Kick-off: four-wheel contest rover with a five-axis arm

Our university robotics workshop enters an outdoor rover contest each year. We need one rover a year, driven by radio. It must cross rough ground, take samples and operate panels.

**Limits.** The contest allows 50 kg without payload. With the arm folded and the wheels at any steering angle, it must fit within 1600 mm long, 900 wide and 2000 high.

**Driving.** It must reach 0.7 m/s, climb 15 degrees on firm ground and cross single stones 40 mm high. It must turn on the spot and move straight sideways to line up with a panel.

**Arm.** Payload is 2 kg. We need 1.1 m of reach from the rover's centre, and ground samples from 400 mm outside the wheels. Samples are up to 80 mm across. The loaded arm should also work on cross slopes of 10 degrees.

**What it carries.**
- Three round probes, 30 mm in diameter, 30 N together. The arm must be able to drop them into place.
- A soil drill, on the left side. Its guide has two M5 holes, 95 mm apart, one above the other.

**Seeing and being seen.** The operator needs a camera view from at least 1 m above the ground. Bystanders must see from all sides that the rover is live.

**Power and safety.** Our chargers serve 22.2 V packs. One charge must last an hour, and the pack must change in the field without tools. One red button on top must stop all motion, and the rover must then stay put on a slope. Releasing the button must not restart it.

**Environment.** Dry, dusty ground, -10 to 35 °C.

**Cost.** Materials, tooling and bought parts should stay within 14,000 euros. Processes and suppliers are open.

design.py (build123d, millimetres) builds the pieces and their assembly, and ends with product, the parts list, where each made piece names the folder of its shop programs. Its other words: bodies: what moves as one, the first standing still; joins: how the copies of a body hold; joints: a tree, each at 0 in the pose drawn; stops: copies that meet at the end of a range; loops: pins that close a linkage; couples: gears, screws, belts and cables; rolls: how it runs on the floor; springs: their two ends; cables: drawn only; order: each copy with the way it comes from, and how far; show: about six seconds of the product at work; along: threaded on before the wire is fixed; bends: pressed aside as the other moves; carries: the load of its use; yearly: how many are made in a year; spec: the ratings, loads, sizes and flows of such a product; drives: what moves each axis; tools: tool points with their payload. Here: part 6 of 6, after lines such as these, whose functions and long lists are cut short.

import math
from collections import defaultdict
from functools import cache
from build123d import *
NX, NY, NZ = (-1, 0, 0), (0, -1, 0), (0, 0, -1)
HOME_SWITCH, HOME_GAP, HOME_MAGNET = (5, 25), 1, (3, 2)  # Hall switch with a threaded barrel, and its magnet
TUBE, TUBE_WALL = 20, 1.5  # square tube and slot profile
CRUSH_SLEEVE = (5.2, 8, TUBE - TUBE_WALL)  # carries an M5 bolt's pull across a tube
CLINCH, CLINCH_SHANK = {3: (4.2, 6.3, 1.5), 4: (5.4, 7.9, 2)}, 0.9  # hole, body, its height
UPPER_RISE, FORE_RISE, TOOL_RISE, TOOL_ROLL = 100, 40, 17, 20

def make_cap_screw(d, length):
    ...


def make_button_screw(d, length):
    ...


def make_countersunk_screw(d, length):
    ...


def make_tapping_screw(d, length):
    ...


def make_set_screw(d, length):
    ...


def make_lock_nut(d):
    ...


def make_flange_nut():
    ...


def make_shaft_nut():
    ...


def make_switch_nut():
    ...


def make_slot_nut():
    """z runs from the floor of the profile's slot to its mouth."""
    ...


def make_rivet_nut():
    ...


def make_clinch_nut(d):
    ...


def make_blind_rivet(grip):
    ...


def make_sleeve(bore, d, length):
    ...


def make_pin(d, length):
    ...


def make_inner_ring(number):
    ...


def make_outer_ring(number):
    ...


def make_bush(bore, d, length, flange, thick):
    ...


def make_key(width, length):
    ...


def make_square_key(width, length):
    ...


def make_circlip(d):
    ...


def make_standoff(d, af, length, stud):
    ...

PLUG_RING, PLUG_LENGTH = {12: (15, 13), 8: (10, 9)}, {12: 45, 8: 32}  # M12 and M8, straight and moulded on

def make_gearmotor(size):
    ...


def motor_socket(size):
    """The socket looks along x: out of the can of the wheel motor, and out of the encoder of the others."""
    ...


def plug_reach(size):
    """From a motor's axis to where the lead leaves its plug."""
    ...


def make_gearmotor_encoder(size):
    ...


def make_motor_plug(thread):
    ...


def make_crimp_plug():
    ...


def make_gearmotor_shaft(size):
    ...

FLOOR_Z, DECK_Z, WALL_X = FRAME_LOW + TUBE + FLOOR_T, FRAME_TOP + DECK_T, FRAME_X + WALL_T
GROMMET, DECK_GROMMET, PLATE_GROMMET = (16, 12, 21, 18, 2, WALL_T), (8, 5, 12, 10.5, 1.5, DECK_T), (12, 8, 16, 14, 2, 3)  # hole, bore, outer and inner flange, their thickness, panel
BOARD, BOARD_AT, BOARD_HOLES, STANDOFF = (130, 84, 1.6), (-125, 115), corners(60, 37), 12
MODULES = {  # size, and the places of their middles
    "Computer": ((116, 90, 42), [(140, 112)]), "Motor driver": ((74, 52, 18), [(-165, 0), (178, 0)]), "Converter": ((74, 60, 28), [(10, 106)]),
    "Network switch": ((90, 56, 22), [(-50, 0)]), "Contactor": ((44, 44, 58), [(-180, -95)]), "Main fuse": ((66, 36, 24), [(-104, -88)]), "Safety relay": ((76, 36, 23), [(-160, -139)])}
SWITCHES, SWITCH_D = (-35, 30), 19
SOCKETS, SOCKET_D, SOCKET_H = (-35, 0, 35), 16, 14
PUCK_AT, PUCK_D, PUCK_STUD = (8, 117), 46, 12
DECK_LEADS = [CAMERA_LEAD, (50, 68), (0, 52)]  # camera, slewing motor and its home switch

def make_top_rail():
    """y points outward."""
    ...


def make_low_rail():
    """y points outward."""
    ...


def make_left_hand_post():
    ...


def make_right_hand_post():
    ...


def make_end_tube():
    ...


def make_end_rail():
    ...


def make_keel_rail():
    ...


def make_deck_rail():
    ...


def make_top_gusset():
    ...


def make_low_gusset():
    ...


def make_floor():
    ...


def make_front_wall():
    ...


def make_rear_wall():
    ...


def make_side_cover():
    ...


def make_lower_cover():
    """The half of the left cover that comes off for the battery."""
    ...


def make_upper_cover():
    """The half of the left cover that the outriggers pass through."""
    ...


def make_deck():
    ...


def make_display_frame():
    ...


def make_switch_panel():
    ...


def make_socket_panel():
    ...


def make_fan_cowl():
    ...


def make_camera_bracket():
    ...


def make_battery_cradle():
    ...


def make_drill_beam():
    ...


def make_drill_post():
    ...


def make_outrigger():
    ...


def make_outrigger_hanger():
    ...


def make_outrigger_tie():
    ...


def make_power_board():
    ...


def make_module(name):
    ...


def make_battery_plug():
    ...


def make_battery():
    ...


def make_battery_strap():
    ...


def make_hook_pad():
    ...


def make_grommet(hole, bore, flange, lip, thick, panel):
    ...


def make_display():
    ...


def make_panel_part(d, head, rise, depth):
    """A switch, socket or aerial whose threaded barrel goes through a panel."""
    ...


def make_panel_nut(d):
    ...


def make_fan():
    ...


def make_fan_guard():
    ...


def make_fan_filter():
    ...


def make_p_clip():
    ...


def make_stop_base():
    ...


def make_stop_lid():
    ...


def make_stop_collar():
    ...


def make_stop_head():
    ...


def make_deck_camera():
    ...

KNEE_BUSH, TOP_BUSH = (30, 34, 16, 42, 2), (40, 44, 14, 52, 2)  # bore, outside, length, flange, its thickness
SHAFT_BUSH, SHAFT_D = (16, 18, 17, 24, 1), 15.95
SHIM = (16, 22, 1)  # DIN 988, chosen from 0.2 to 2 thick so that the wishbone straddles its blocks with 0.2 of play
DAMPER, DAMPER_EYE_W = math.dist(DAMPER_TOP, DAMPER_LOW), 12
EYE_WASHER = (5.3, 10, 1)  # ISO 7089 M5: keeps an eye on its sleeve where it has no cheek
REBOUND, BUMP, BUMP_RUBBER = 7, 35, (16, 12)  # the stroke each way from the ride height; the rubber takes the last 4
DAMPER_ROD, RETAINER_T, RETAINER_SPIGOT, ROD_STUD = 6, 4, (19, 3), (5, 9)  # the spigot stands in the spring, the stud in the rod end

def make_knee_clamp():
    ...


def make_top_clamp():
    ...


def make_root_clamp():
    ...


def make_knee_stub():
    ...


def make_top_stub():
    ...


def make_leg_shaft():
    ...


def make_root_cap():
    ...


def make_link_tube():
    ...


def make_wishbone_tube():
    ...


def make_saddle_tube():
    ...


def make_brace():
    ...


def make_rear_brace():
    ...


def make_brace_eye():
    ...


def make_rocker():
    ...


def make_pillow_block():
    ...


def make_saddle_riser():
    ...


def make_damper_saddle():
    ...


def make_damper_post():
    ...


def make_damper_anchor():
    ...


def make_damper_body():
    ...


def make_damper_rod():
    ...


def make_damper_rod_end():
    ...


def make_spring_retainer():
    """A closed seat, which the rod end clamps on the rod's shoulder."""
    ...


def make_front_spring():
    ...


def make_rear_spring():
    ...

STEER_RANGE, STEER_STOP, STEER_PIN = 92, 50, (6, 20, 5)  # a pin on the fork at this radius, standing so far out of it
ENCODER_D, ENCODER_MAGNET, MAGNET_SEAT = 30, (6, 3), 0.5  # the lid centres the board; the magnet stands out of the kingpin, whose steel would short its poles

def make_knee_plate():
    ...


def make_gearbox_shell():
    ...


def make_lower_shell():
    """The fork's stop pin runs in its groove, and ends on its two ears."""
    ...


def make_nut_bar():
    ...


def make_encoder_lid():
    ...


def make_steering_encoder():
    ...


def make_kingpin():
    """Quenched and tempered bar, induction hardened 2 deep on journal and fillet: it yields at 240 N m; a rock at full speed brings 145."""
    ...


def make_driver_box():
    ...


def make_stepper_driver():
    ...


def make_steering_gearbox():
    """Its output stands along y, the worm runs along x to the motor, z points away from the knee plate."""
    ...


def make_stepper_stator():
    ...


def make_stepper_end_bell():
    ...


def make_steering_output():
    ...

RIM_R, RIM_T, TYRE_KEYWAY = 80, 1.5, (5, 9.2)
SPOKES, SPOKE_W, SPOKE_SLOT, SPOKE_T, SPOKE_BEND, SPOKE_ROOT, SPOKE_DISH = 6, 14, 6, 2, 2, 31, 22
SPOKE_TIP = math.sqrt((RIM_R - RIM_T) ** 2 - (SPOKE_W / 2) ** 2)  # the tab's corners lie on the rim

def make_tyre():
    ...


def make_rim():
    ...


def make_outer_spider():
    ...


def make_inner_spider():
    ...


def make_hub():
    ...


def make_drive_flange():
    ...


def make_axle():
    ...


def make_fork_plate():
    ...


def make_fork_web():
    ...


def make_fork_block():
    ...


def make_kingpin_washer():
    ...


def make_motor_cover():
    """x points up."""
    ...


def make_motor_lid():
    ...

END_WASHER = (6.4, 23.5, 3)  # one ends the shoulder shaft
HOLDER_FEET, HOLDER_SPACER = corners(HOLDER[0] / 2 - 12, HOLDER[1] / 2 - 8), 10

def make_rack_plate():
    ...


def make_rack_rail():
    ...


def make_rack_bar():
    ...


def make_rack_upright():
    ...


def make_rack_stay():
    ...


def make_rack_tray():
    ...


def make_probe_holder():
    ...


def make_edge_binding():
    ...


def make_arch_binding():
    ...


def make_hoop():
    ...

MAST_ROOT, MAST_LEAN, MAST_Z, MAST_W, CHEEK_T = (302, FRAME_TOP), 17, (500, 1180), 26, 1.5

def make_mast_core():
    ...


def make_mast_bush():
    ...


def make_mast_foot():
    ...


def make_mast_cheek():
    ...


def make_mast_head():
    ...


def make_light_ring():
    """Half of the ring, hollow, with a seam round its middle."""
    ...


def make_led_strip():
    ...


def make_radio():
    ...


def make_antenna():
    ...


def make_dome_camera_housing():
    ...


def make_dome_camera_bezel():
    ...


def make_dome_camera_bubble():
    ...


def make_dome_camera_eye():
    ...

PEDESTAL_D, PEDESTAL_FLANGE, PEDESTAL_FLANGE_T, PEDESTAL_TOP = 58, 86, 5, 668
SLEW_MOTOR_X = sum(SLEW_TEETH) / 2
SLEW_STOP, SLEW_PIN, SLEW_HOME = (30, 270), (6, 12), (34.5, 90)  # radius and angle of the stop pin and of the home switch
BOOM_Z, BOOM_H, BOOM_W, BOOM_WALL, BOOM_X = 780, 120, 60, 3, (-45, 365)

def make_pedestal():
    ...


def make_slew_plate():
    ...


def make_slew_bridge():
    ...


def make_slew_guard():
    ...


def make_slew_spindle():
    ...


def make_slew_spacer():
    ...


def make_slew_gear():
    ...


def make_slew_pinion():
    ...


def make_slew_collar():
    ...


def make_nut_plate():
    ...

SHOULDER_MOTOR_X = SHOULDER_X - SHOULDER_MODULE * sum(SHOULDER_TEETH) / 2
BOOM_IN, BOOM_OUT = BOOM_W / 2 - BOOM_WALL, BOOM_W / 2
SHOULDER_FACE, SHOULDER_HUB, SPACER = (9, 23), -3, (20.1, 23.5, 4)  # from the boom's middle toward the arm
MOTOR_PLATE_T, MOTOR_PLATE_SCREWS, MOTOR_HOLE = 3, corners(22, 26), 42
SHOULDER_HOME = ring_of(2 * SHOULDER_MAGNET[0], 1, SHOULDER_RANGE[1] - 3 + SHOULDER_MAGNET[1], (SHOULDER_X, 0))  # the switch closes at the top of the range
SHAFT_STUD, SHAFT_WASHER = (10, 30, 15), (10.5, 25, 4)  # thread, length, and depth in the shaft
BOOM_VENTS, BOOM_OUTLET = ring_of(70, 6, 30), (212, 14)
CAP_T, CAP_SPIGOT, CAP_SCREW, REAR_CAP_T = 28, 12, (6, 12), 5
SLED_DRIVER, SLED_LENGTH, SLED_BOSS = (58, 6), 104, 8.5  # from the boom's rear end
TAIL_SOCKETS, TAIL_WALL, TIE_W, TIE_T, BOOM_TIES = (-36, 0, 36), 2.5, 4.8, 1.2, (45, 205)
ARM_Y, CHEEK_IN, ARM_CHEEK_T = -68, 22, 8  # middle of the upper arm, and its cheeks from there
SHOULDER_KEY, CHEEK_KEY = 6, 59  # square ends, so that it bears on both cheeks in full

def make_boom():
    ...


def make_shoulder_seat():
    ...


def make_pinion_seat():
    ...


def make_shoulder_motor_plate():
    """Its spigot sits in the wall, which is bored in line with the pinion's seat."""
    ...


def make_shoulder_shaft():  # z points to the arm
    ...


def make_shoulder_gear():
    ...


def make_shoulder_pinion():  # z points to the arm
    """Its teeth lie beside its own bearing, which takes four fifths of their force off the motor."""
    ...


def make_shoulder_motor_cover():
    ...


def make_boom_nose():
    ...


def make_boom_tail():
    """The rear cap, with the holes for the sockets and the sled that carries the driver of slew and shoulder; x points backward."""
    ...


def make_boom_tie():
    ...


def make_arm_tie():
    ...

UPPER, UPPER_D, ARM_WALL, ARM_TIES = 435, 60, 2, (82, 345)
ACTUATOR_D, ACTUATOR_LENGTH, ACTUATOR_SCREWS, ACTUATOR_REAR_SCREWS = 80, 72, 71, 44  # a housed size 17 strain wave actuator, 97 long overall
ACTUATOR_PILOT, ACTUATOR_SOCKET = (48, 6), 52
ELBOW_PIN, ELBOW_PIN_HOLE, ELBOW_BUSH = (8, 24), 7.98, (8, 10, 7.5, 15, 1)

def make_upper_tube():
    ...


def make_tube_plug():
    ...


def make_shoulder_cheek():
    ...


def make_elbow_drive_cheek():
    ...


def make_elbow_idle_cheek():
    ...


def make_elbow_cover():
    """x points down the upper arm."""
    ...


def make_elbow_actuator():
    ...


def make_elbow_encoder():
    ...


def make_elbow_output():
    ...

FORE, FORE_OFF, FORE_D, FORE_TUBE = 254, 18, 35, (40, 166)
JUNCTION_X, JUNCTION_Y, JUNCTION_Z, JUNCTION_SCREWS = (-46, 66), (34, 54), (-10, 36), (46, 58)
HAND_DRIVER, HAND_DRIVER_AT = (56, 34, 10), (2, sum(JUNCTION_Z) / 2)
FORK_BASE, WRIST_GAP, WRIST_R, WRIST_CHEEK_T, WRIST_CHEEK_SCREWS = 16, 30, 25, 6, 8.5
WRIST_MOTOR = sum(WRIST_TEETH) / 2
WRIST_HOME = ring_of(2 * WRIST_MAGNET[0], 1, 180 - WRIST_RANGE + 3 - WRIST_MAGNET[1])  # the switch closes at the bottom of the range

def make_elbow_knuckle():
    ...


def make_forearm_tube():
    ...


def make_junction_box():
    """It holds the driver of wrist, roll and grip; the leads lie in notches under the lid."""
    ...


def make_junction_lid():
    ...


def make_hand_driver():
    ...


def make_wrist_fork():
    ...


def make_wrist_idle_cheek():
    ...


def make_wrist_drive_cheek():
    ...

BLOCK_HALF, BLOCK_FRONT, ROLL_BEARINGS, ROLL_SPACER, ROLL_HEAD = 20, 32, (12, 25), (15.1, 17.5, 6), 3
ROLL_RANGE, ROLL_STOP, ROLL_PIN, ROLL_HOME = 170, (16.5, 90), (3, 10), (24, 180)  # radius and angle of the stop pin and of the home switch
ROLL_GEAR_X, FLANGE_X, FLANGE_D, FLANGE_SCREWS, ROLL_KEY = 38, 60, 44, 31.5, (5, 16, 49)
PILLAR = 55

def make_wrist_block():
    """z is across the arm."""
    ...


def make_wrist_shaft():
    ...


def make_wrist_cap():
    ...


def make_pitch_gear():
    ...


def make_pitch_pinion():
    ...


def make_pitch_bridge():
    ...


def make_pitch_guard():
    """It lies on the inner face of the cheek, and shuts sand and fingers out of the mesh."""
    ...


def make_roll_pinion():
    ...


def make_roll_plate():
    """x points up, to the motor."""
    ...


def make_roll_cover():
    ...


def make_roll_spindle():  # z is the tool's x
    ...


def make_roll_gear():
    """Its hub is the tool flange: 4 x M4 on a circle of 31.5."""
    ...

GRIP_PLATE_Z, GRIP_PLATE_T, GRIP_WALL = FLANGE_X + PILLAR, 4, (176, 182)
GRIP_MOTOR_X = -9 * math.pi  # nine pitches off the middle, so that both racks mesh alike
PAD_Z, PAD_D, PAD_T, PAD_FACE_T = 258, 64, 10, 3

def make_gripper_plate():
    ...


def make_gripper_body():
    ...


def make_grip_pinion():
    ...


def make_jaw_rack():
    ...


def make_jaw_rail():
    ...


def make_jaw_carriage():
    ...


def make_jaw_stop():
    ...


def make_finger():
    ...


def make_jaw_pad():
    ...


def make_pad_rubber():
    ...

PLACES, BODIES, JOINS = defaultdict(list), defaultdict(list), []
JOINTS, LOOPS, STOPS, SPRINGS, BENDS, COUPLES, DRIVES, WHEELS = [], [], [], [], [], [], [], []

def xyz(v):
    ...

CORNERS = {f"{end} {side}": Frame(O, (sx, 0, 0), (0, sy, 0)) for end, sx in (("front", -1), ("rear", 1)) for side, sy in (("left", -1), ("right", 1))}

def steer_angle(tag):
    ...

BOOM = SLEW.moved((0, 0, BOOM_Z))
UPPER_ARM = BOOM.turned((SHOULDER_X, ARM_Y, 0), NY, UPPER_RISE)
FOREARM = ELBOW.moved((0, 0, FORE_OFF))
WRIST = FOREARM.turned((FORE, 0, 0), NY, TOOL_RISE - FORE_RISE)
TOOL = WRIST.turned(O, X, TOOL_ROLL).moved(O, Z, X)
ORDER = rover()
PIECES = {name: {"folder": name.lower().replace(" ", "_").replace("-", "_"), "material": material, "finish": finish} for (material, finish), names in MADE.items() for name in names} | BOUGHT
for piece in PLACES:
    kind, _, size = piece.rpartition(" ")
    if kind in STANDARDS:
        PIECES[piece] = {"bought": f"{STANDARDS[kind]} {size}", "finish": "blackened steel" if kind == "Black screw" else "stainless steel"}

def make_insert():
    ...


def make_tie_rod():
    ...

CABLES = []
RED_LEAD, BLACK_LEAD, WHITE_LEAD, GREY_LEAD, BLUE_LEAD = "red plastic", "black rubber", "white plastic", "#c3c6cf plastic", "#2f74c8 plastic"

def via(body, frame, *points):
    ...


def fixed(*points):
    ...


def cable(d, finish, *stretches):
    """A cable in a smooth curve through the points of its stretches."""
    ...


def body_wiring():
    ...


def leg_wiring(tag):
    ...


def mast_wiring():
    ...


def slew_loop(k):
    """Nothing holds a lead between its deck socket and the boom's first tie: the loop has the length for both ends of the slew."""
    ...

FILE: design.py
def boom_wiring():
    boom = lambda *points: via("boom", BOOM, *points)
    tail, face, driver = BOOM_X[0] - REAR_CAP_T - SOCKET_H, SLED_BOSS + 0.2 + MODULES["Motor driver"][0][2] - BOOM_IN, BOOM_X[0] + SLED_DRIVER[0]
    plug = lambda k: boom((tail - 16, 3, TAIL_SOCKETS[k]), (tail, 0, TAIL_SOCKETS[k]))
    cable(6, WHITE_LEAD, slew_loop(2), boom((72, 62, -78), (98, 48, -28), (100, 42, 14), (72, 36, 24), (35, 35, 10), (-29, 36, 12), (-72, 36, 22), (-92, 18, 33)), plug(2))
    cable(5, BLUE_LEAD, slew_loop(1), boom((80, 66, -78), (96, 54, -35), (84, 44, 4), (40, 35, 2), (-29, 36, 4), (-72, 38, 4), (-92, 20, 1)), plug(1))
    for k in (1, 2):
        cable(4, BLACK_LEAD, boom((BOOM_X[0] + 9, 0, TAIL_SOCKETS[k]), (BOOM_X[0] + 20, 4, TAIL_SOCKETS[k]), (-12, 16, 12 * k), (driver - 12, face, 10 * k)))
    cable(5, BLACK_LEAD, boom((driver + 8, face, -12), (driver, 17, -20), (-6, 14, -31), (BOOM_X[0] + 24, 2, TAIL_SOCKETS[0]), (BOOM_X[0] + 9, 0, TAIL_SOCKETS[0])))
    # the leads of slew and shoulder lie in service loops, which let the sled come right out
    (x, y), plug_z = DECK_LEADS[1], PEDESTAL_TOP + motor_socket(32)[2]
    cable(4, BLACK_LEAD, boom((driver + 28, face, -8), (driver + 42, 14, -8), (115, 12, -10), (134, 10, -28), (112, 6, -44), (50, 2, -38), (16, 0, -30), (0, 0, -46), (0, 0, -60), (0, 0, -90)),
          fixed((0, 0, DECK_Z + 20), (0, 0, 538), (18, 0, 518), (42, 0, 518), (x + 6, 12, 534), (x + 4, y - 20, 540), (x, y, 558), (x, y, DECK_Z - 6), (x, y, DECK_Z + 6), (x, y - 12, plug_z - 1), (SLEW_MOTOR_X, plug_reach(32), plug_z)))
    loop = lambda dx, dz: boom((driver + 28, face, 18 + dz), (driver + 42, 14, 20 + dz), (130, 14, 42 + dz), (210, 10, 42 + dz), (228, 8, 24), (208, 6, 8 + dz), (140, 8, 12 + dz), (122, 10, -4), (144, 14, -20 + dz), (194, 14, -24 + dz),
                               *[(BOOM_OUTLET[0] + dx, BOOM_OUTLET[1], z) for z in (-44, -54, -68)])
    motor_y, plug_z = BOOM_OUT + MOTOR_PLATE_T - motor_socket(38)[2], -plug_reach(38)
    cable(4, WHITE_LEAD, loop(-1.2, 0), boom((228, 60, -92), (252, 124, -94), (SHOULDER_MOTOR_X, motor_y, plug_z - 10), (SHOULDER_MOTOR_X, motor_y, plug_z)))
    (x, z), y = SHOULDER_HOME[0], -SHOULDER_FACE[1] - HOME_GAP - HOME_SWITCH[1]
    cable(2, BLACK_LEAD, loop(2.2, 4), boom((232, 2, -78), (268, -36, -70), (x - 14, y - 14, z - 8), (x, y - 7, z), (x, y, z)))
    cable(7, GREY_LEAD, plug(0)[::-1], boom((-104, 24, -28), (-88, 50, -12), (-29, 42, -8), (44, 42, -22), (88, 50, -78), (128, 48, -112), (176, 42, -70), (209, 37, -46), (246, 40, -70), (292, 36, -92), (330, -10, -100), (322, -85, -92), (296, -126, -35)),
          via("upper arm", UPPER_ARM, (35, -46, 32), (ARM_TIES[0], -24, 30), (ARM_TIES[0] + 40, -22, 29), (ARM_TIES[1] - 40, -22, 29), (ARM_TIES[1], -20, 32), (374, -2, 60), (390, 14, 105), (410, 30, 140), (434, 44, 126)),
          via("forearm", FOREARM, *[(x, JUNCTION_Y[1] - 5.8, HAND_DRIVER_AT[1]) for x in (JUNCTION_X[0] - 28, JUNCTION_X[0] - 4, HAND_DRIVER_AT[0] - HAND_DRIVER[0] / 2)]))
    socket_y, plug_x = -CHEEK_IN - ARM_CHEEK_T - ACTUATOR_SOCKET, UPPER - ACTUATOR_D / 2 - PLUG_LENGTH[12]
    cable(4, BLACK_LEAD, slew_loop(0), boom((88, 72, -78), (102, 62, -40), (92, 54, -8), (98, 52, -60), (122, 56, -120), (170, 52, -132), (238, 46, -100), (312, 40, -106), (352, -10, -104), (340, -95, -88), (318, -130, -30)),
          via("upper arm", UPPER_ARM, (40, -50, 14), (ARM_TIES[0], -35, 12), (ARM_TIES[0] + 40, -32, 12), (plug_x - 110, -32, 12), (plug_x - 74, -38, 10), (plug_x - 38, -70, 3), (plug_x - 14, socket_y, 0), (plug_x, socket_y, 0)))


def hand_wiring():
    fore, hand = lambda *points: via("forearm", FOREARM, *points), lambda *points: via("wrist", WRIST, *points)
    box = lambda down, z: fore(*[(x, JUNCTION_Y[1] - down, HAND_DRIVER_AT[1] + z) for x in (HAND_DRIVER_AT[0] + HAND_DRIVER[0] / 2, JUNCTION_X[1] - 6, JUNCTION_X[1] + 8)])
    motor_y, plug_x = WRIST_GAP + WRIST_CHEEK_T - motor_socket(32)[2], FORE - WRIST_MOTOR - plug_reach(32)
    cable(5, BLUE_LEAD, box(5.5, -5), fore((100, 58, 6), (130, 96, 3), (plug_x - 12, motor_y, 0), (plug_x, motor_y, 0)))
    under_fork = lambda y: fore((98, 42 + y, 2), (124, 22 + y, -26), (156, 6 + y, -58), (194, y, -78))  # a free loop, with the length for both ends of the pitch
    x, z = BLOCK_FRONT + motor_socket(26)[2], WRIST_MOTOR - plug_reach(26)
    cable(3.5, BLACK_LEAD, box(5, 0), under_fork(0), hand((x + 4, 0, -42), (x, 0, 0), (x, 0, z)))
    x, z = GRIP_MOTOR_X - plug_reach(26), GRIP_WALL[0] + motor_socket(26)[2]
    for k, finish in ((-1, RED_LEAD), (1, WHITE_LEAD)):
        cable(2.5, finish, box(4.5, 4.9 + 1.4 * k), fore((130, 38 + 2 * k, 34), (200, 46 + 2 * k, 46), (238, 56 + 2 * k, 20), (250, 56 + 2 * k, -36)),
              hand((5, 44 + 2 * k, -78), (50, 26 + 2 * k, -86)), via("tool", TOOL, (x - 24, 2 * k, z - 22), (x - 9, 2 * k, z - 1), (x, 2 * k, z)))
    end = ROLL_GEAR_X - HOME_GAP - HOME_SWITCH[1]
    cable(2, BLACK_LEAD, box(8.5, 0), under_fork(-4), hand((-20, -4, -48), (end - 14, 0, -ROLL_HOME[0] - 3), (end, 0, -ROLL_HOME[0])))
    x, y, z = FORE - WRIST_HOME[0][0], -BLOCK_HALF - HOME_GAP - HOME_SWITCH[1], -WRIST_HOME[0][1]
    cable(2, BLACK_LEAD, box(8.5, 4.2), fore((100, 24, 20), (128, -8, 24), (160, -40, 8), (x - 24, y - 10, z + 4), (x - 4, y - 8, z), (x, y, z)))


body_wiring()
for corner_tag in CORNERS:
    leg_wiring(corner_tag)
mast_wiring()
boom_wiring()
hand_wiring()


if __name__ == "__main__":
    assembly = Compound(children=[
        *[at * make_keel_rail() for at in PLACES["Keel rail"]],  # Keel rail
        *[at * make_end_rail() for at in PLACES["End rail"]],  # End rail
        *[at * make_floor() for at in PLACES["Floor"]],  # Floor
        *[at * make_low_rail() for at in PLACES["Low rail"]],  # Low rail
        *[at * make_right_hand_post() for at in PLACES["Right-hand post"]],  # Right-hand post
        *[at * make_left_hand_post() for at in PLACES["Left-hand post"]],  # Left-hand post
        *[at * make_top_rail() for at in PLACES["Top rail"]],  # Top rail
        *[at * make_top_gusset() for at in PLACES["Top gusset"]],  # Top gusset
        *[at * make_low_gusset() for at in PLACES["Low gusset"]],  # Low gusset
        *[at * make_pillow_block() for at in PLACES["Pillow block"]],  # Pillow block
        *[at * make_drill_beam() for at in PLACES["Drill beam"]],  # Drill beam
        *[at * make_drill_post() for at in PLACES["Drill post"]],  # Drill post
        *[at * make_power_board() for at in PLACES["Power board"]],  # Power board
        *[at * make_battery_cradle() for at in PLACES["Battery cradle"]],  # Battery cradle
        *[at * make_deck_rail() for at in PLACES["Deck rail"]],  # Deck rail
        *[at * make_damper_anchor() for at in PLACES["Damper anchor"]],  # Damper anchor
        *[at * make_saddle_tube() for at in PLACES["Saddle tube"]],  # Saddle tube
        *[at * make_root_clamp() for at in PLACES["Root clamp"]],  # Root clamp
        *[at * make_knee_clamp() for at in PLACES["Knee clamp"]],  # Knee clamp
        *[at * make_brace() for at in PLACES["Brace"]],  # Brace
        *[at * make_rear_brace() for at in PLACES["Rear brace"]],  # Rear brace
        *[at * make_brace_eye() for at in PLACES["Brace eye"]],  # Brace eye
        *[at * make_saddle_riser() for at in PLACES["Saddle riser"]],  # Saddle riser
        *[at * make_damper_saddle() for at in PLACES["Damper saddle"]],  # Damper saddle
        *[at * make_leg_shaft() for at in PLACES["Leg shaft"]],  # Leg shaft
        *[at * make_root_cap() for at in PLACES["Root cap"]],  # Root cap
        *[at * make_link_tube() for at in PLACES["Link tube"]],  # Link tube
        *[at * make_wishbone_tube() for at in PLACES["Wishbone tube"]],  # Wishbone tube
        *[at * make_rocker() for at in PLACES["Rocker"]],  # Rocker
        *[at * make_front_spring() for at in PLACES["Front spring"]],  # Front spring
        *[at * make_damper_post() for at in PLACES["Damper post"]],  # Damper post
        *[at * make_rear_spring() for at in PLACES["Rear spring"]],  # Rear spring
        *[at * make_top_clamp() for at in PLACES["Top clamp"]],  # Top clamp
        *[at * make_top_stub() for at in PLACES["Top stub"]],  # Top stub
        *[at * make_gearbox_shell() for at in PLACES["Gearbox shell"]],  # Gearbox shell
        *[at * make_lower_shell() for at in PLACES["Lower shell"]],  # Lower shell
        *[at * make_nut_bar() for at in PLACES["Nut bar"]],  # Nut bar
        *[at * make_fork_block() for at in PLACES["Fork block"]],  # Fork block
        *[at * make_kingpin() for at in PLACES["Kingpin"]],  # Kingpin
        *[at * make_kingpin_washer() for at in PLACES["Kingpin washer"]],  # Kingpin washer
        *[at * make_fork_plate() for at in PLACES["Fork plate"]],  # Fork plate
        *[at * make_fork_web() for at in PLACES["Fork web"]],  # Fork web
        *[at * make_axle() for at in PLACES["Axle"]],  # Axle
        *[at * make_motor_cover() for at in PLACES["Motor cover"]],  # Motor cover
        *[at * make_motor_lid() for at in PLACES["Motor lid"]],  # Motor lid
        *[at * make_hub() for at in PLACES["Hub"]],  # Hub
        *[at * make_inner_spider() for at in PLACES["Inner spider"]],  # Inner spider
        *[at * make_rim() for at in PLACES["Rim"]],  # Rim
        *[at * make_tyre() for at in PLACES["Tyre"]],  # Tyre
        *[at * make_drive_flange() for at in PLACES["Drive flange"]],  # Drive flange
        *[at * make_outer_spider() for at in PLACES["Outer spider"]],  # Outer spider
        *[at * make_knee_plate() for at in PLACES["Knee plate"]],  # Knee plate
        *[at * make_driver_box() for at in PLACES["Driver box"]],  # Driver box
        *[at * make_knee_stub() for at in PLACES["Knee stub"]],  # Knee stub
        *[at * make_encoder_lid() for at in PLACES["Encoder lid"]],  # Encoder lid
        *[at * make_end_tube() for at in PLACES["End tube"]],  # End tube
        *[at * make_rear_wall() for at in PLACES["Rear wall"]],  # Rear wall
        *[at * make_front_wall() for at in PLACES["Front wall"]],  # Front wall
        *[at * make_rack_plate() for at in PLACES["Rack plate"]],  # Rack plate
        *[at * make_mast_foot() for at in PLACES["Mast foot"]],  # Mast foot
        *[at * make_rack_rail() for at in PLACES["Rack rail"]],  # Rack rail
        *[at * make_rack_bar() for at in PLACES["Rack bar"]],  # Rack bar
        *[at * make_rack_upright() for at in PLACES["Rack upright"]],  # Rack upright
        *[at * make_rack_tray() for at in PLACES["Rack tray"]],  # Rack tray
        *[at * make_rack_stay() for at in PLACES["Rack stay"]],  # Rack stay
        *[at * make_probe_holder() for at in PLACES["Probe holder"]],  # Probe holder
        *[at * make_edge_binding() for at in PLACES["Edge binding"]],  # Edge binding
        *[at * make_arch_binding() for at in PLACES["Arch binding"]],  # Arch binding
        *[at * make_hoop() for at in PLACES["Hoop"]],  # Hoop
        *[at * make_deck() for at in PLACES["Deck"]],  # Deck
        *[at * make_display_frame() for at in PLACES["Display frame"]],  # Display frame
        *[at * make_switch_panel() for at in PLACES["Switch panel"]],  # Switch panel
        *[at * make_socket_panel() for at in PLACES["Socket panel"]],  # Socket panel
        *[at * make_fan_cowl() for at in PLACES["Fan cowl"]],  # Fan cowl
        *[at * make_camera_bracket() for at in PLACES["Camera bracket"]],  # Camera bracket
        *[at * make_pedestal() for at in PLACES["Pedestal"]],  # Pedestal
        *[at * make_slew_spacer() for at in PLACES["Slew spacer"]],  # Slew spacer

        *[at * make_slew_plate() for at in PLACES["Slew plate"]],  # Slew plate
        *[at * make_slew_pinion() for at in PLACES["Slew pinion"]],  # Slew pinion
        *[at * make_slew_bridge() for at in PLACES["Slew bridge"]],  # Slew bridge
        *[at * make_slew_guard() for at in PLACES["Slew guard"]],  # Slew guard
        *[at * make_boom() for at in PLACES["Boom"]],  # Boom
        *[at * make_nut_plate() for at in PLACES["Nut plate"]],  # Nut plate
        *[at * make_slew_spindle() for at in PLACES["Slew spindle"]],  # Slew spindle
        *[at * make_shoulder_gear() for at in PLACES["Shoulder gear"]],  # Shoulder gear
        *[at * make_shoulder_shaft() for at in PLACES["Shoulder shaft"]],  # Shoulder shaft
        *[at * make_shoulder_seat() for at in PLACES["Shoulder seat"]],  # Shoulder seat
        *[at * make_shoulder_motor_plate() for at in PLACES["Shoulder motor plate"]],  # Shoulder motor plate
        *[at * make_shoulder_pinion() for at in PLACES["Shoulder pinion"]],  # Shoulder pinion
        *[at * make_shoulder_motor_cover() for at in PLACES["Shoulder motor cover"]],  # Shoulder motor cover
        *[at * make_pinion_seat() for at in PLACES["Pinion seat"]],  # Pinion seat
        *[at * make_boom_nose() for at in PLACES["Boom nose"]],  # Boom nose
        *[at * make_boom_tail() for at in PLACES["Boom tail"]],  # Boom tail
        *[at * make_slew_collar() for at in PLACES["Slew collar"]],  # Slew collar
        *[at * make_slew_gear() for at in PLACES["Slew gear"]],  # Slew gear
        *[at * make_upper_tube() for at in PLACES["Upper tube"]],  # Upper tube
        *[at * make_tube_plug() for at in PLACES["Tube plug"]],  # Tube plug
        *[at * make_shoulder_cheek() for at in PLACES["Shoulder cheek"]],  # Shoulder cheek
        *[at * make_elbow_drive_cheek() for at in PLACES["Elbow drive cheek"]],  # Elbow drive cheek
        *[at * make_elbow_cover() for at in PLACES["Elbow cover"]],  # Elbow cover
        *[at * make_forearm_tube() for at in PLACES["Forearm tube"]],  # Forearm tube
        *[at * make_elbow_knuckle() for at in PLACES["Elbow knuckle"]],  # Elbow knuckle
        *[at * make_wrist_fork() for at in PLACES["Wrist fork"]],  # Wrist fork
        *[at * make_wrist_block() for at in PLACES["Wrist block"]],  # Wrist block
        *[at * make_pitch_gear() for at in PLACES["Pitch gear"]],  # Pitch gear
        *[at * make_roll_spindle() for at in PLACES["Roll spindle"]],  # Roll spindle
        *[at * make_roll_plate() for at in PLACES["Roll plate"]],  # Roll plate
        *[at * make_roll_pinion() for at in PLACES["Roll pinion"]],  # Roll pinion
        *[at * make_roll_gear() for at in PLACES["Roll gear"]],  # Roll gear
        *[at * make_roll_cover() for at in PLACES["Roll cover"]],  # Roll cover
        *[at * make_gripper_plate() for at in PLACES["Gripper plate"]],  # Gripper plate
        *[at * make_gripper_body() for at in PLACES["Gripper body"]],  # Gripper body
        *[at * make_grip_pinion() for at in PLACES["Grip pinion"]],  # Grip pinion
        *[at * make_jaw_rack() for at in PLACES["Jaw rack"]],  # Jaw rack
        *[at * make_jaw_stop() for at in PLACES["Jaw stop"]],  # Jaw stop
        *[at * make_finger() for at in PLACES["Finger"]],  # Finger
        *[at * make_jaw_pad() for at in PLACES["Jaw pad"]],  # Jaw pad
        *[at * make_pad_rubber() for at in PLACES["Pad rubber"]],  # Pad rubber
        *[at * make_wrist_drive_cheek() for at in PLACES["Wrist drive cheek"]],  # Wrist drive cheek
        *[at * make_pitch_pinion() for at in PLACES["Pitch pinion"]],  # Pitch pinion
        *[at * make_pitch_bridge() for at in PLACES["Pitch bridge"]],  # Pitch bridge
        *[at * make_pitch_guard() for at in PLACES["Pitch guard"]],  # Pitch guard
        *[at * make_wrist_idle_cheek() for at in PLACES["Wrist idle cheek"]],  # Wrist idle cheek
        *[at * make_wrist_shaft() for at in PLACES["Wrist shaft"]],  # Wrist shaft
        *[at * make_wrist_cap() for at in PLACES["Wrist cap"]],  # Wrist cap
        *[at * make_elbow_idle_cheek() for at in PLACES["Elbow idle cheek"]],  # Elbow idle cheek
        *[at * make_junction_box() for at in PLACES["Junction box"]],  # Junction box
        *[at * make_junction_lid() for at in PLACES["Junction lid"]],  # Junction lid
        *[at * make_outrigger_hanger() for at in PLACES["Outrigger hanger"]],  # Outrigger hanger
        *[at * make_outrigger() for at in PLACES["Outrigger"]],  # Outrigger
        *[at * make_outrigger_tie() for at in PLACES["Outrigger tie"]],  # Outrigger tie
        *[at * make_mast_core() for at in PLACES["Mast core"]],  # Mast core
        *[at * make_mast_bush() for at in PLACES["Mast bush"]],  # Mast bush
        *[at * make_mast_cheek() for at in PLACES["Mast cheek"]],  # Mast cheek
        *[at * make_mast_head() for at in PLACES["Mast head"]],  # Mast head
        *[at * make_light_ring() for at in PLACES["Light ring"]],  # Light ring
        *[at * make_side_cover() for at in PLACES["Side cover"]],  # Side cover
        *[at * make_lower_cover() for at in PLACES["Lower cover"]],  # Lower cover
        *[at * make_upper_cover() for at in PLACES["Upper cover"]],  # Upper cover
        *[at * make_antenna() for at in PLACES["Antenna"]],  # Antenna
        *[at * make_arm_tie() for at in PLACES["Arm tie"]],  # Arm tie
        *[at * make_battery() for at in PLACES["Battery"]],  # Battery
        *[at * make_battery_plug() for at in PLACES["Battery plug"]],  # Battery plug
        *[at * make_battery_strap() for at in PLACES["Battery strap"]],  # Battery strap
        *[at * make_inner_ring(6005) for at in PLACES["Bearing 6005 inner"]],  # Bearing 6005 inner
        *[at * make_outer_ring(6005) for at in PLACES["Bearing 6005 outer"]],  # Bearing 6005 outer
        *[at * make_inner_ring(6802) for at in PLACES["Bearing 6802 inner"]],  # Bearing 6802 inner
        *[at * make_outer_ring(6802) for at in PLACES["Bearing 6802 outer"]],  # Bearing 6802 outer
        *[at * make_inner_ring(6804) for at in PLACES["Bearing 6804 inner"]],  # Bearing 6804 inner
        *[at * make_outer_ring(6804) for at in PLACES["Bearing 6804 outer"]],  # Bearing 6804 outer
        *[at * make_inner_ring(6805) for at in PLACES["Bearing 6805 inner"]],  # Bearing 6805 inner
        *[at * make_outer_ring(6805) for at in PLACES["Bearing 6805 outer"]],  # Bearing 6805 outer
        *[at * make_inner_ring(6901) for at in PLACES["Bearing 6901 inner"]],  # Bearing 6901 inner
        *[at * make_outer_ring(6901) for at in PLACES["Bearing 6901 outer"]],  # Bearing 6901 outer
        *[at * make_inner_ring(6902) for at in PLACES["Bearing 6902 inner"]],  # Bearing 6902 inner
        *[at * make_outer_ring(6902) for at in PLACES["Bearing 6902 outer"]],  # Bearing 6902 outer
        *[at * make_button_screw(6, 12) for at in PLACES["Black screw M6x12"]],  # Black screw M6x12
        *[at * make_boom_tie() for at in PLACES["Boom tie"]],  # Boom tie
        *[at * make_sleeve(DAMPER_ROD, *BUMP_RUBBER) for at in PLACES["Bump rubber"]],  # Bump rubber
        *[at * make_bush(*SHAFT_BUSH) for at in PLACES["Bush 16"]],  # Bush 16
        *[at * make_bush(*KNEE_BUSH) for at in PLACES["Bush 30"]],  # Bush 30
        *[at * make_bush(*TOP_BUSH) for at in PLACES["Bush 40"]],  # Bush 40
        *[at * make_bush(*ELBOW_BUSH) for at in PLACES["Bush 8"]],  # Bush 8
        *[at * make_button_screw(3, 10) for at in PLACES["Button screw M3x10"]],  # Button screw M3x10
        *[at * make_button_screw(3, 6) for at in PLACES["Button screw M3x6"]],  # Button screw M3x6
        *[at * make_button_screw(3, 8) for at in PLACES["Button screw M3x8"]],  # Button screw M3x8
        *[at * make_button_screw(4, 10) for at in PLACES["Button screw M4x10"]],  # Button screw M4x10
        *[at * make_button_screw(4, 12) for at in PLACES["Button screw M4x12"]],  # Button screw M4x12
        *[at * make_button_screw(4, 14) for at in PLACES["Button screw M4x14"]],  # Button screw M4x14
        *[at * make_button_screw(4, 16) for at in PLACES["Button screw M4x16"]],  # Button screw M4x16
        *[at * make_button_screw(4, 30) for at in PLACES["Button screw M4x30"]],  # Button screw M4x30
        *[at * make_button_screw(4, 6) for at in PLACES["Button screw M4x6"]],  # Button screw M4x6
        *[at * make_button_screw(4, 8) for at in PLACES["Button screw M4x8"]],  # Button screw M4x8
        *[at * make_button_screw(5, 10) for at in PLACES["Button screw M5x10"]],  # Button screw M5x10
        *[at * make_button_screw(5, 14) for at in PLACES["Button screw M5x14"]],  # Button screw M5x14
        *[at * make_button_screw(5, 16) for at in PLACES["Button screw M5x16"]],  # Button screw M5x16
        *[at * make_button_screw(5, 20) for at in PLACES["Button screw M5x20"]],  # Button screw M5x20
        *[at * make_button_screw(5, 30) for at in PLACES["Button screw M5x30"]],  # Button screw M5x30
        *[at * make_button_screw(5, 35) for at in PLACES["Button screw M5x35"]],  # Button screw M5x35
        *[at * make_button_screw(5, 40) for at in PLACES["Button screw M5x40"]],  # Button screw M5x40
        *[at * make_button_screw(5, 45) for at in PLACES["Button screw M5x45"]],  # Button screw M5x45
        *[at * make_button_screw(5, 50) for at in PLACES["Button screw M5x50"]],  # Button screw M5x50
        *[at * make_button_screw(6, 12) for at in PLACES["Button screw M6x12"]],  # Button screw M6x12
        *[at * make_cap_screw(3, 20) for at in PLACES["Cap screw M3x20"]],  # Cap screw M3x20
        *[at * make_cap_screw(3, 6) for at in PLACES["Cap screw M3x6"]],  # Cap screw M3x6
        *[at * make_cap_screw(3, 8) for at in PLACES["Cap screw M3x8"]],  # Cap screw M3x8
        *[at * make_cap_screw(4, 10) for at in PLACES["Cap screw M4x10"]],  # Cap screw M4x10
        *[at * make_cap_screw(4, 12) for at in PLACES["Cap screw M4x12"]],  # Cap screw M4x12
        *[at * make_cap_screw(4, 16) for at in PLACES["Cap screw M4x16"]],  # Cap screw M4x16
        *[at * make_cap_screw(4, 20) for at in PLACES["Cap screw M4x20"]],  # Cap screw M4x20
        *[at * make_cap_screw(4, 65) for at in PLACES["Cap screw M4x65"]],  # Cap screw M4x65
        *[at * make_cap_screw(5, 16) for at in PLACES["Cap screw M5x16"]],  # Cap screw M5x16
        *[at * make_cap_screw(5, 20) for at in PLACES["Cap screw M5x20"]],  # Cap screw M5x20
        *[at * make_cap_screw(5, 25) for at in PLACES["Cap screw M5x25"]],  # Cap screw M5x25
        *[at * make_cap_screw(5, 35) for at in PLACES["Cap screw M5x35"]],  # Cap screw M5x35
        *[at * make_cap_screw(5, 30) for at in PLACES["Cap screw M5x30"]],  # Cap screw M5x30
        *[at * make_cap_screw(5, 40) for at in PLACES["Cap screw M5x40"]],  # Cap screw M5x40
        *[at * make_cap_screw(5, 50) for at in PLACES["Cap screw M5x50"]],  # Cap screw M5x50
        *[at * make_cap_screw(5, 55) for at in PLACES["Cap screw M5x55"]],  # Cap screw M5x55
        *[at * make_cap_screw(5, 65) for at in PLACES["Cap screw M5x65"]],  # Cap screw M5x65
        *[at * make_square_key(SHOULDER_KEY, CHEEK_KEY) for at in PLACES["Cheek key"]],  # Cheek key
        *[at * make_circlip(14) for at in PLACES["Circlip 14"]],  # Circlip 14
        *[at * make_circlip(25) for at in PLACES["Circlip 25"]],  # Circlip 25
        *[at * make_clinch_nut(3) for at in PLACES["Clinch nut M3"]],  # Clinch nut M3
        *[at * make_clinch_nut(4) for at in PLACES["Clinch nut M4"]],  # Clinch nut M4
        *[at * make_module("Computer") for at in PLACES["Computer"]],  # Computer
        *[at * make_module("Contactor") for at in PLACES["Contactor"]],  # Contactor
        *[at * make_module("Safety relay") for at in PLACES["Safety relay"]],  # Safety relay
        *[at * make_module("Converter") for at in PLACES["Converter"]],  # Converter
        *[at * make_countersunk_screw(3, 10) for at in PLACES["Countersunk screw M3x10"]],  # Countersunk screw M3x10
        *[at * make_countersunk_screw(3, 12) for at in PLACES["Countersunk screw M3x12"]],  # Countersunk screw M3x12
        *[at * make_countersunk_screw(4, 12) for at in PLACES["Countersunk screw M4x12"]],  # Countersunk screw M4x12
        *[at * make_countersunk_screw(4, 14) for at in PLACES["Countersunk screw M4x14"]],  # Countersunk screw M4x14
        *[at * make_countersunk_screw(6, 16) for at in PLACES["Countersunk screw M6x16"]],  # Countersunk screw M6x16
        *[at * make_sleeve(*CRUSH_SLEEVE) for at in PLACES["Crush sleeve"]],  # Crush sleeve
        *[at * make_damper_body() for at in PLACES["Damper body"]],  # Damper body
        *[at * make_damper_rod() for at in PLACES["Damper rod"]],  # Damper rod
        *[at * make_deck_camera() for at in PLACES["Deck camera"]],  # Deck camera
        *[at * make_grommet(*DECK_GROMMET) for at in PLACES["Deck grommet"]],  # Deck grommet
        *[at * make_display() for at in PLACES["Display"]],  # Display
        *[at * make_dome_camera_bezel() for at in PLACES["Dome camera bezel"]],  # Dome camera bezel
        *[at * make_dome_camera_bubble() for at in PLACES["Dome camera bubble"]],  # Dome camera bubble
        *[at * make_dome_camera_eye() for at in PLACES["Dome camera eye"]],  # Dome camera eye
        *[at * make_dome_camera_housing() for at in PLACES["Dome camera housing"]],  # Dome camera housing
        *[at * make_pin(3, 10) for at in PLACES["Dowel 3x10"]],  # Dowel 3x10
        *[at * make_pin(6, 12) for at in PLACES["Dowel 6x12"]],  # Dowel 6x12
        *[at * make_pin(8, 14) for at in PLACES["Dowel 8x14"]],  # Dowel 8x14
        *[at * make_elbow_actuator() for at in PLACES["Elbow actuator"]],  # Elbow actuator
        *[at * make_elbow_encoder() for at in PLACES["Elbow encoder"]],  # Elbow encoder
        *[at * make_elbow_output() for at in PLACES["Elbow output"]],  # Elbow output
        *[at * make_pin(*ELBOW_PIN) for at in PLACES["Elbow pin"]],  # Elbow pin
        *[at * make_sleeve(*END_WASHER) for at in PLACES["End washer"]],  # End washer
        *[at * make_sleeve(5.2, 8, DAMPER_EYE_W) for at in PLACES["Eye sleeve"]],  # Eye sleeve
        *[at * make_fan() for at in PLACES["Fan"]],  # Fan
        *[at * make_fan_guard() for at in PLACES["Fan guard"]],  # Fan guard
        *[at * make_fan_filter() for at in PLACES["Fan filter"]],  # Fan filter
        *[at * make_flange_nut() for at in PLACES["Flange nut M5"]],  # Flange nut M5
        *[at * make_sleeve(3.7, 8, HOLDER_SPACER) for at in PLACES["Foot spacer"]],  # Foot spacer
        *[at * make_gearmotor(26) for at in PLACES["Gearmotor 26"]],  # Gearmotor 26
        *[at * make_gearmotor_encoder(26) for at in PLACES["Gearmotor 26 encoder"]],  # Gearmotor 26 encoder
        *[at * make_gearmotor_shaft(26) for at in PLACES["Gearmotor 26 shaft"]],  # Gearmotor 26 shaft
        *[at * make_gearmotor(32) for at in PLACES["Gearmotor 32"]],  # Gearmotor 32
        *[at * make_gearmotor_encoder(32) for at in PLACES["Gearmotor 32 encoder"]],  # Gearmotor 32 encoder
        *[at * make_gearmotor_shaft(32) for at in PLACES["Gearmotor 32 shaft"]],  # Gearmotor 32 shaft
        *[at * make_gearmotor(38) for at in PLACES["Gearmotor 38"]],  # Gearmotor 38
        *[at * make_gearmotor_encoder(38) for at in PLACES["Gearmotor 38 encoder"]],  # Gearmotor 38 encoder
        *[at * make_gearmotor_shaft(38) for at in PLACES["Gearmotor 38 shaft"]],  # Gearmotor 38 shaft
        *[at * make_gearmotor(42) for at in PLACES["Gearmotor 42"]],  # Gearmotor 42
        *[at * make_gearmotor_encoder(42) for at in PLACES["Gearmotor 42 encoder"]],  # Gearmotor 42 encoder
        *[at * make_gearmotor_shaft(42) for at in PLACES["Gearmotor 42 shaft"]],  # Gearmotor 42 shaft
        *[at * make_grommet(*GROMMET) for at in PLACES["Grommet"]],  # Grommet
        *[at * make_hand_driver() for at in PLACES["Hand driver"]],  # Hand driver
        *[at * make_shaft_nut() for at in PLACES["Hex nut M10"]],  # Hex nut M10
        *[at * make_pin(*HOME_MAGNET) for at in PLACES["Home magnet"]],  # Home magnet
        *[at * make_pin(*HOME_SWITCH) for at in PLACES["Home switch"]],  # Home switch
        *[at * make_switch_nut() for at in PLACES["Switch nut"]],  # Switch nut
        *[at * make_hook_pad() for at in PLACES["Hook pad"]],  # Hook pad
        *[at * make_insert() for at in PLACES["Insert M4"]],  # Insert M4
        *[at * make_jaw_carriage() for at in PLACES["Jaw carriage"]],  # Jaw carriage
        *[at * make_jaw_rail() for at in PLACES["Jaw rail"]],  # Jaw rail
        *[at * make_key(5, 16) for at in PLACES["Key 5x16"]],  # Key 5x16
        *[at * make_key(5, 25) for at in PLACES["Key 5x25"]],  # Key 5x25
        *[at * make_key(6, 14) for at in PLACES["Key 6x14"]],  # Key 6x14
        *[at * make_key(6, 25) for at in PLACES["Key 6x25"]],  # Key 6x25
        *[at * make_led_strip() for at in PLACES["LED strip"]],  # LED strip
        *[at * make_sleeve(5.3, 20, 1.5) for at in PLACES["Large washer M5"]],  # Large washer M5
        *[at * make_sleeve(6.4, 18, 1.6) for at in PLACES["Large washer M6"]],  # Large washer M6
        *[at * make_lock_nut(4) for at in PLACES["Lock nut M4"]],  # Lock nut M4
        *[at * make_lock_nut(5) for at in PLACES["Lock nut M5"]],  # Lock nut M5
        *[at * make_lock_nut(6) for at in PLACES["Lock nut M6"]],  # Lock nut M6
        *[at * make_pin(*ENCODER_MAGNET) for at in PLACES["Magnet"]],  # Magnet
        *[at * make_module("Main fuse") for at in PLACES["Main fuse"]],  # Main fuse
        *[at * make_blind_rivet(CHEEK_T + TUBE_WALL) for at in PLACES["Mast rivet"]],  # Mast rivet
        *[at * make_module("Motor driver") for at in PLACES["Motor driver"]],  # Motor driver
        *[at * make_module("Motor driver") for at in PLACES["Boom driver"]],  # Boom driver
        *[at * make_motor_plug(12) for at in PLACES["Motor plug M12"]],  # Motor plug M12
        *[at * make_motor_plug(8) for at in PLACES["Motor plug M8"]],  # Motor plug M8
        *[at * make_crimp_plug() for at in PLACES["Crimp plug"]],  # Crimp plug
        *[at * make_module("Network switch") for at in PLACES["Network switch"]],  # Network switch
        *[at * make_p_clip() for at in PLACES["P-clip"]],  # P-clip
        *[at * make_panel_nut(12) for at in PLACES["Panel nut M12"]],  # Panel nut M12
        *[at * make_panel_nut(16) for at in PLACES["Panel nut M16"]],  # Panel nut M16
        *[at * make_panel_nut(19) for at in PLACES["Panel nut M19"]],  # Panel nut M19
        *[at * make_panel_part(SOCKET_D, 21, SOCKET_H, 14) for at in PLACES["Panel socket"]],  # Panel socket
        *[at * make_panel_part(SWITCH_D, 23, 5, 26) for at in PLACES["Panel switch"]],  # Panel switch
        *[at * make_panel_part(SWITCH_D, 23, 5, 26) for at in PLACES["Reset button"]],  # Reset button
        *[at * make_standoff(4, 7, PILLAR, 8) for at in PLACES["Pillar"]],  # Pillar
        *[at * make_grommet(*PLATE_GROMMET) for at in PLACES["Plate grommet"]],  # Plate grommet
        *[at * make_radio() for at in PLACES["Radio"]],  # Radio
        *[at * make_rivet_nut() for at in PLACES["Rivet nut M4"]],  # Rivet nut M4
        *[at * make_panel_part(PUCK_STUD, PUCK_D, 9, 12) for at in PLACES["Satellite aerial"]],  # Satellite aerial
        *[at * make_set_screw(*SHAFT_STUD[:2]) for at in PLACES["Set screw M10x30"]],  # Set screw M10x30
        *[at * make_set_screw(3, 4) for at in PLACES["Set screw M3x4"]],  # Set screw M3x4
        *[at * make_set_screw(5, 10) for at in PLACES["Set screw M5x10"]],  # Set screw M5x10
        *[at * make_set_screw(5, 6) for at in PLACES["Set screw M5x6"]],  # Set screw M5x6
        *[at * make_sleeve(*SHAFT_WASHER) for at in PLACES["Shaft washer"]],  # Shaft washer
        *[at * make_sleeve(*SHIM) for at in PLACES["Shim ring"]],  # Shim ring
        *[at * make_slot_nut() for at in PLACES["Slot nut M5"]],  # Slot nut M5
        *[at * make_sleeve(*ROLL_SPACER) for at in PLACES["Spacer 15"]],  # Spacer 15
        *[at * make_sleeve(*SPACER) for at in PLACES["Spacer 20"]],  # Spacer 20
        *[at * make_blind_rivet(RIM_R - SPOKE_TIP + SPOKE_T) for at in PLACES["Spoke rivet"]],  # Spoke rivet
        *[at * make_spring_retainer() for at in PLACES["Spring retainer"]],  # Spring retainer
        *[at * make_damper_rod_end() for at in PLACES["Damper rod end"]],  # Damper rod end
        *[at * make_sleeve(3, CLINCH[3][0], STANDOFF) for at in PLACES["Standoff"]],  # Standoff
        *[at * make_steering_encoder() for at in PLACES["Steering encoder"]],  # Steering encoder
        *[at * make_steering_gearbox() for at in PLACES["Steering gearbox"]],  # Steering gearbox
        *[at * make_steering_output() for at in PLACES["Steering output"]],  # Steering output
        *[at * make_stepper_driver() for at in PLACES["Stepper driver"]],  # Stepper driver
        *[at * make_stepper_end_bell() for at in PLACES["Stepper end bell"]],  # Stepper end bell
        *[at * make_stepper_stator() for at in PLACES["Stepper stator"]],  # Stepper stator
        *[at * make_stop_base() for at in PLACES["Stop base"]],  # Stop base
        *[at * make_stop_collar() for at in PLACES["Stop collar"]],  # Stop collar
        *[at * make_stop_head() for at in PLACES["Stop head"]],  # Stop head
        *[at * make_stop_lid() for at in PLACES["Stop lid"]],  # Stop lid
        *[at * make_pin(*ROLL_PIN) for at in PLACES["Stop pin 3x10"]],  # Stop pin 3x10
        *[at * make_pin(*SLEW_PIN) for at in PLACES["Stop pin 6x12"]],  # Stop pin 6x12
        *[at * make_pin(*STEER_PIN[:2]) for at in PLACES["Stop pin 6x20"]],  # Stop pin 6x20
        *[at * make_tapping_screw(2.9, 6.5) for at in PLACES["Tapping screw 2.9x6.5"]],  # Tapping screw 2.9x6.5
        *[at * make_tapping_screw(2.9, 9.5) for at in PLACES["Tapping screw 2.9x9.5"]],  # Tapping screw 2.9x9.5
        *[at * make_tapping_screw(3.5, 13) for at in PLACES["Tapping screw 3.5x13"]],  # Tapping screw 3.5x13
        *[at * make_tapping_screw(3.5, 22) for at in PLACES["Tapping screw 3.5x22"]],  # Tapping screw 3.5x22
        *[at * make_tapping_screw(3.5, 25) for at in PLACES["Tapping screw 3.5x25"]],  # Tapping screw 3.5x25
        *[at * make_tapping_screw(4.8, 38) for at in PLACES["Tapping screw 4.8x38"]],  # Tapping screw 4.8x38
        *[at * make_tie_rod() for at in PLACES["Tie rod"]],  # Tie rod
        *[at * make_sleeve(*EYE_WASHER) for at in PLACES["Washer M5"]],  # Washer M5
    ])


STRAIGHT = {f"{tag} steer": -steer_angle(tag) for tag in CORNERS}
GRIP_OPEN = 150
product = {
    "name": "Four-wheel contest rover with five-axis arm",
    "yearly": 1,
    "pieces": PIECES,
    "bodies": {"chassis": BODIES["chassis"], **BODIES},
    "joins": JOINS,
    "joints": JOINTS,
    "loops": LOOPS,
    "stops": STOPS,
    "springs": SPRINGS,
    "bends": BENDS,
    "couples": COUPLES,
    "drives": DRIVES,
    "rolls": {"along": NX, "wheels": WHEELS},
    # Once the wheels are steered past 30 degrees, the computer holds them to 0.4 m/s, which spares the legs when a wheel meets a rock sideways.
    # With its payload the arm has its whole reach on cross slopes up to 5 degrees (it tips at 10). From the inertial sensor, the computer
    # holds the reach to the side within 650 on slopes up to 10 degrees (it tips at 16), and the arm ahead up to 15 degrees (it tips at 21).
    "tools": [{"on": "Gripper body-1", "at": xyz(TOOL.point((0, 0, PAD_Z))), "payload_kg": 2}],
    "cables": CABLES,
    "order": ORDER,
    "show": [
        {"move": STRAIGHT, "seconds": 0.5},
        *[{"move": {"roll": 120 * k, **{f"{other} leg": 4 * (other == tag) for other in CORNERS}}, "seconds": 0.35} for k, tag in enumerate(CORNERS, 1)],
        {"move": {"rear right leg": 0, "slew": 98, "grip": GRIP_OPEN, "tool roll": -TOOL_ROLL}, "seconds": 0.8},
        {"move": {"shoulder": -132, "elbow": -11, "wrist": 36}, "seconds": 1.1},
        {"move": {"grip": 40}, "seconds": 0.4},
        {"move": {"shoulder": -34, "elbow": -61, "wrist": -12, "tool roll": 90 - TOOL_ROLL}, "seconds": 1},
        {"move": {"slew": 6}, "seconds": 0.7},
        {"move": {"grip": GRIP_OPEN}, "seconds": 0.4},
    ],
    "carries": [{"on": ["Probe holder-1"], "newtons": 30}],
    "spec": {"grams": 52200, "size": [1374, 736, 1695], "volts": 22.2, "run_hours": 1},
}
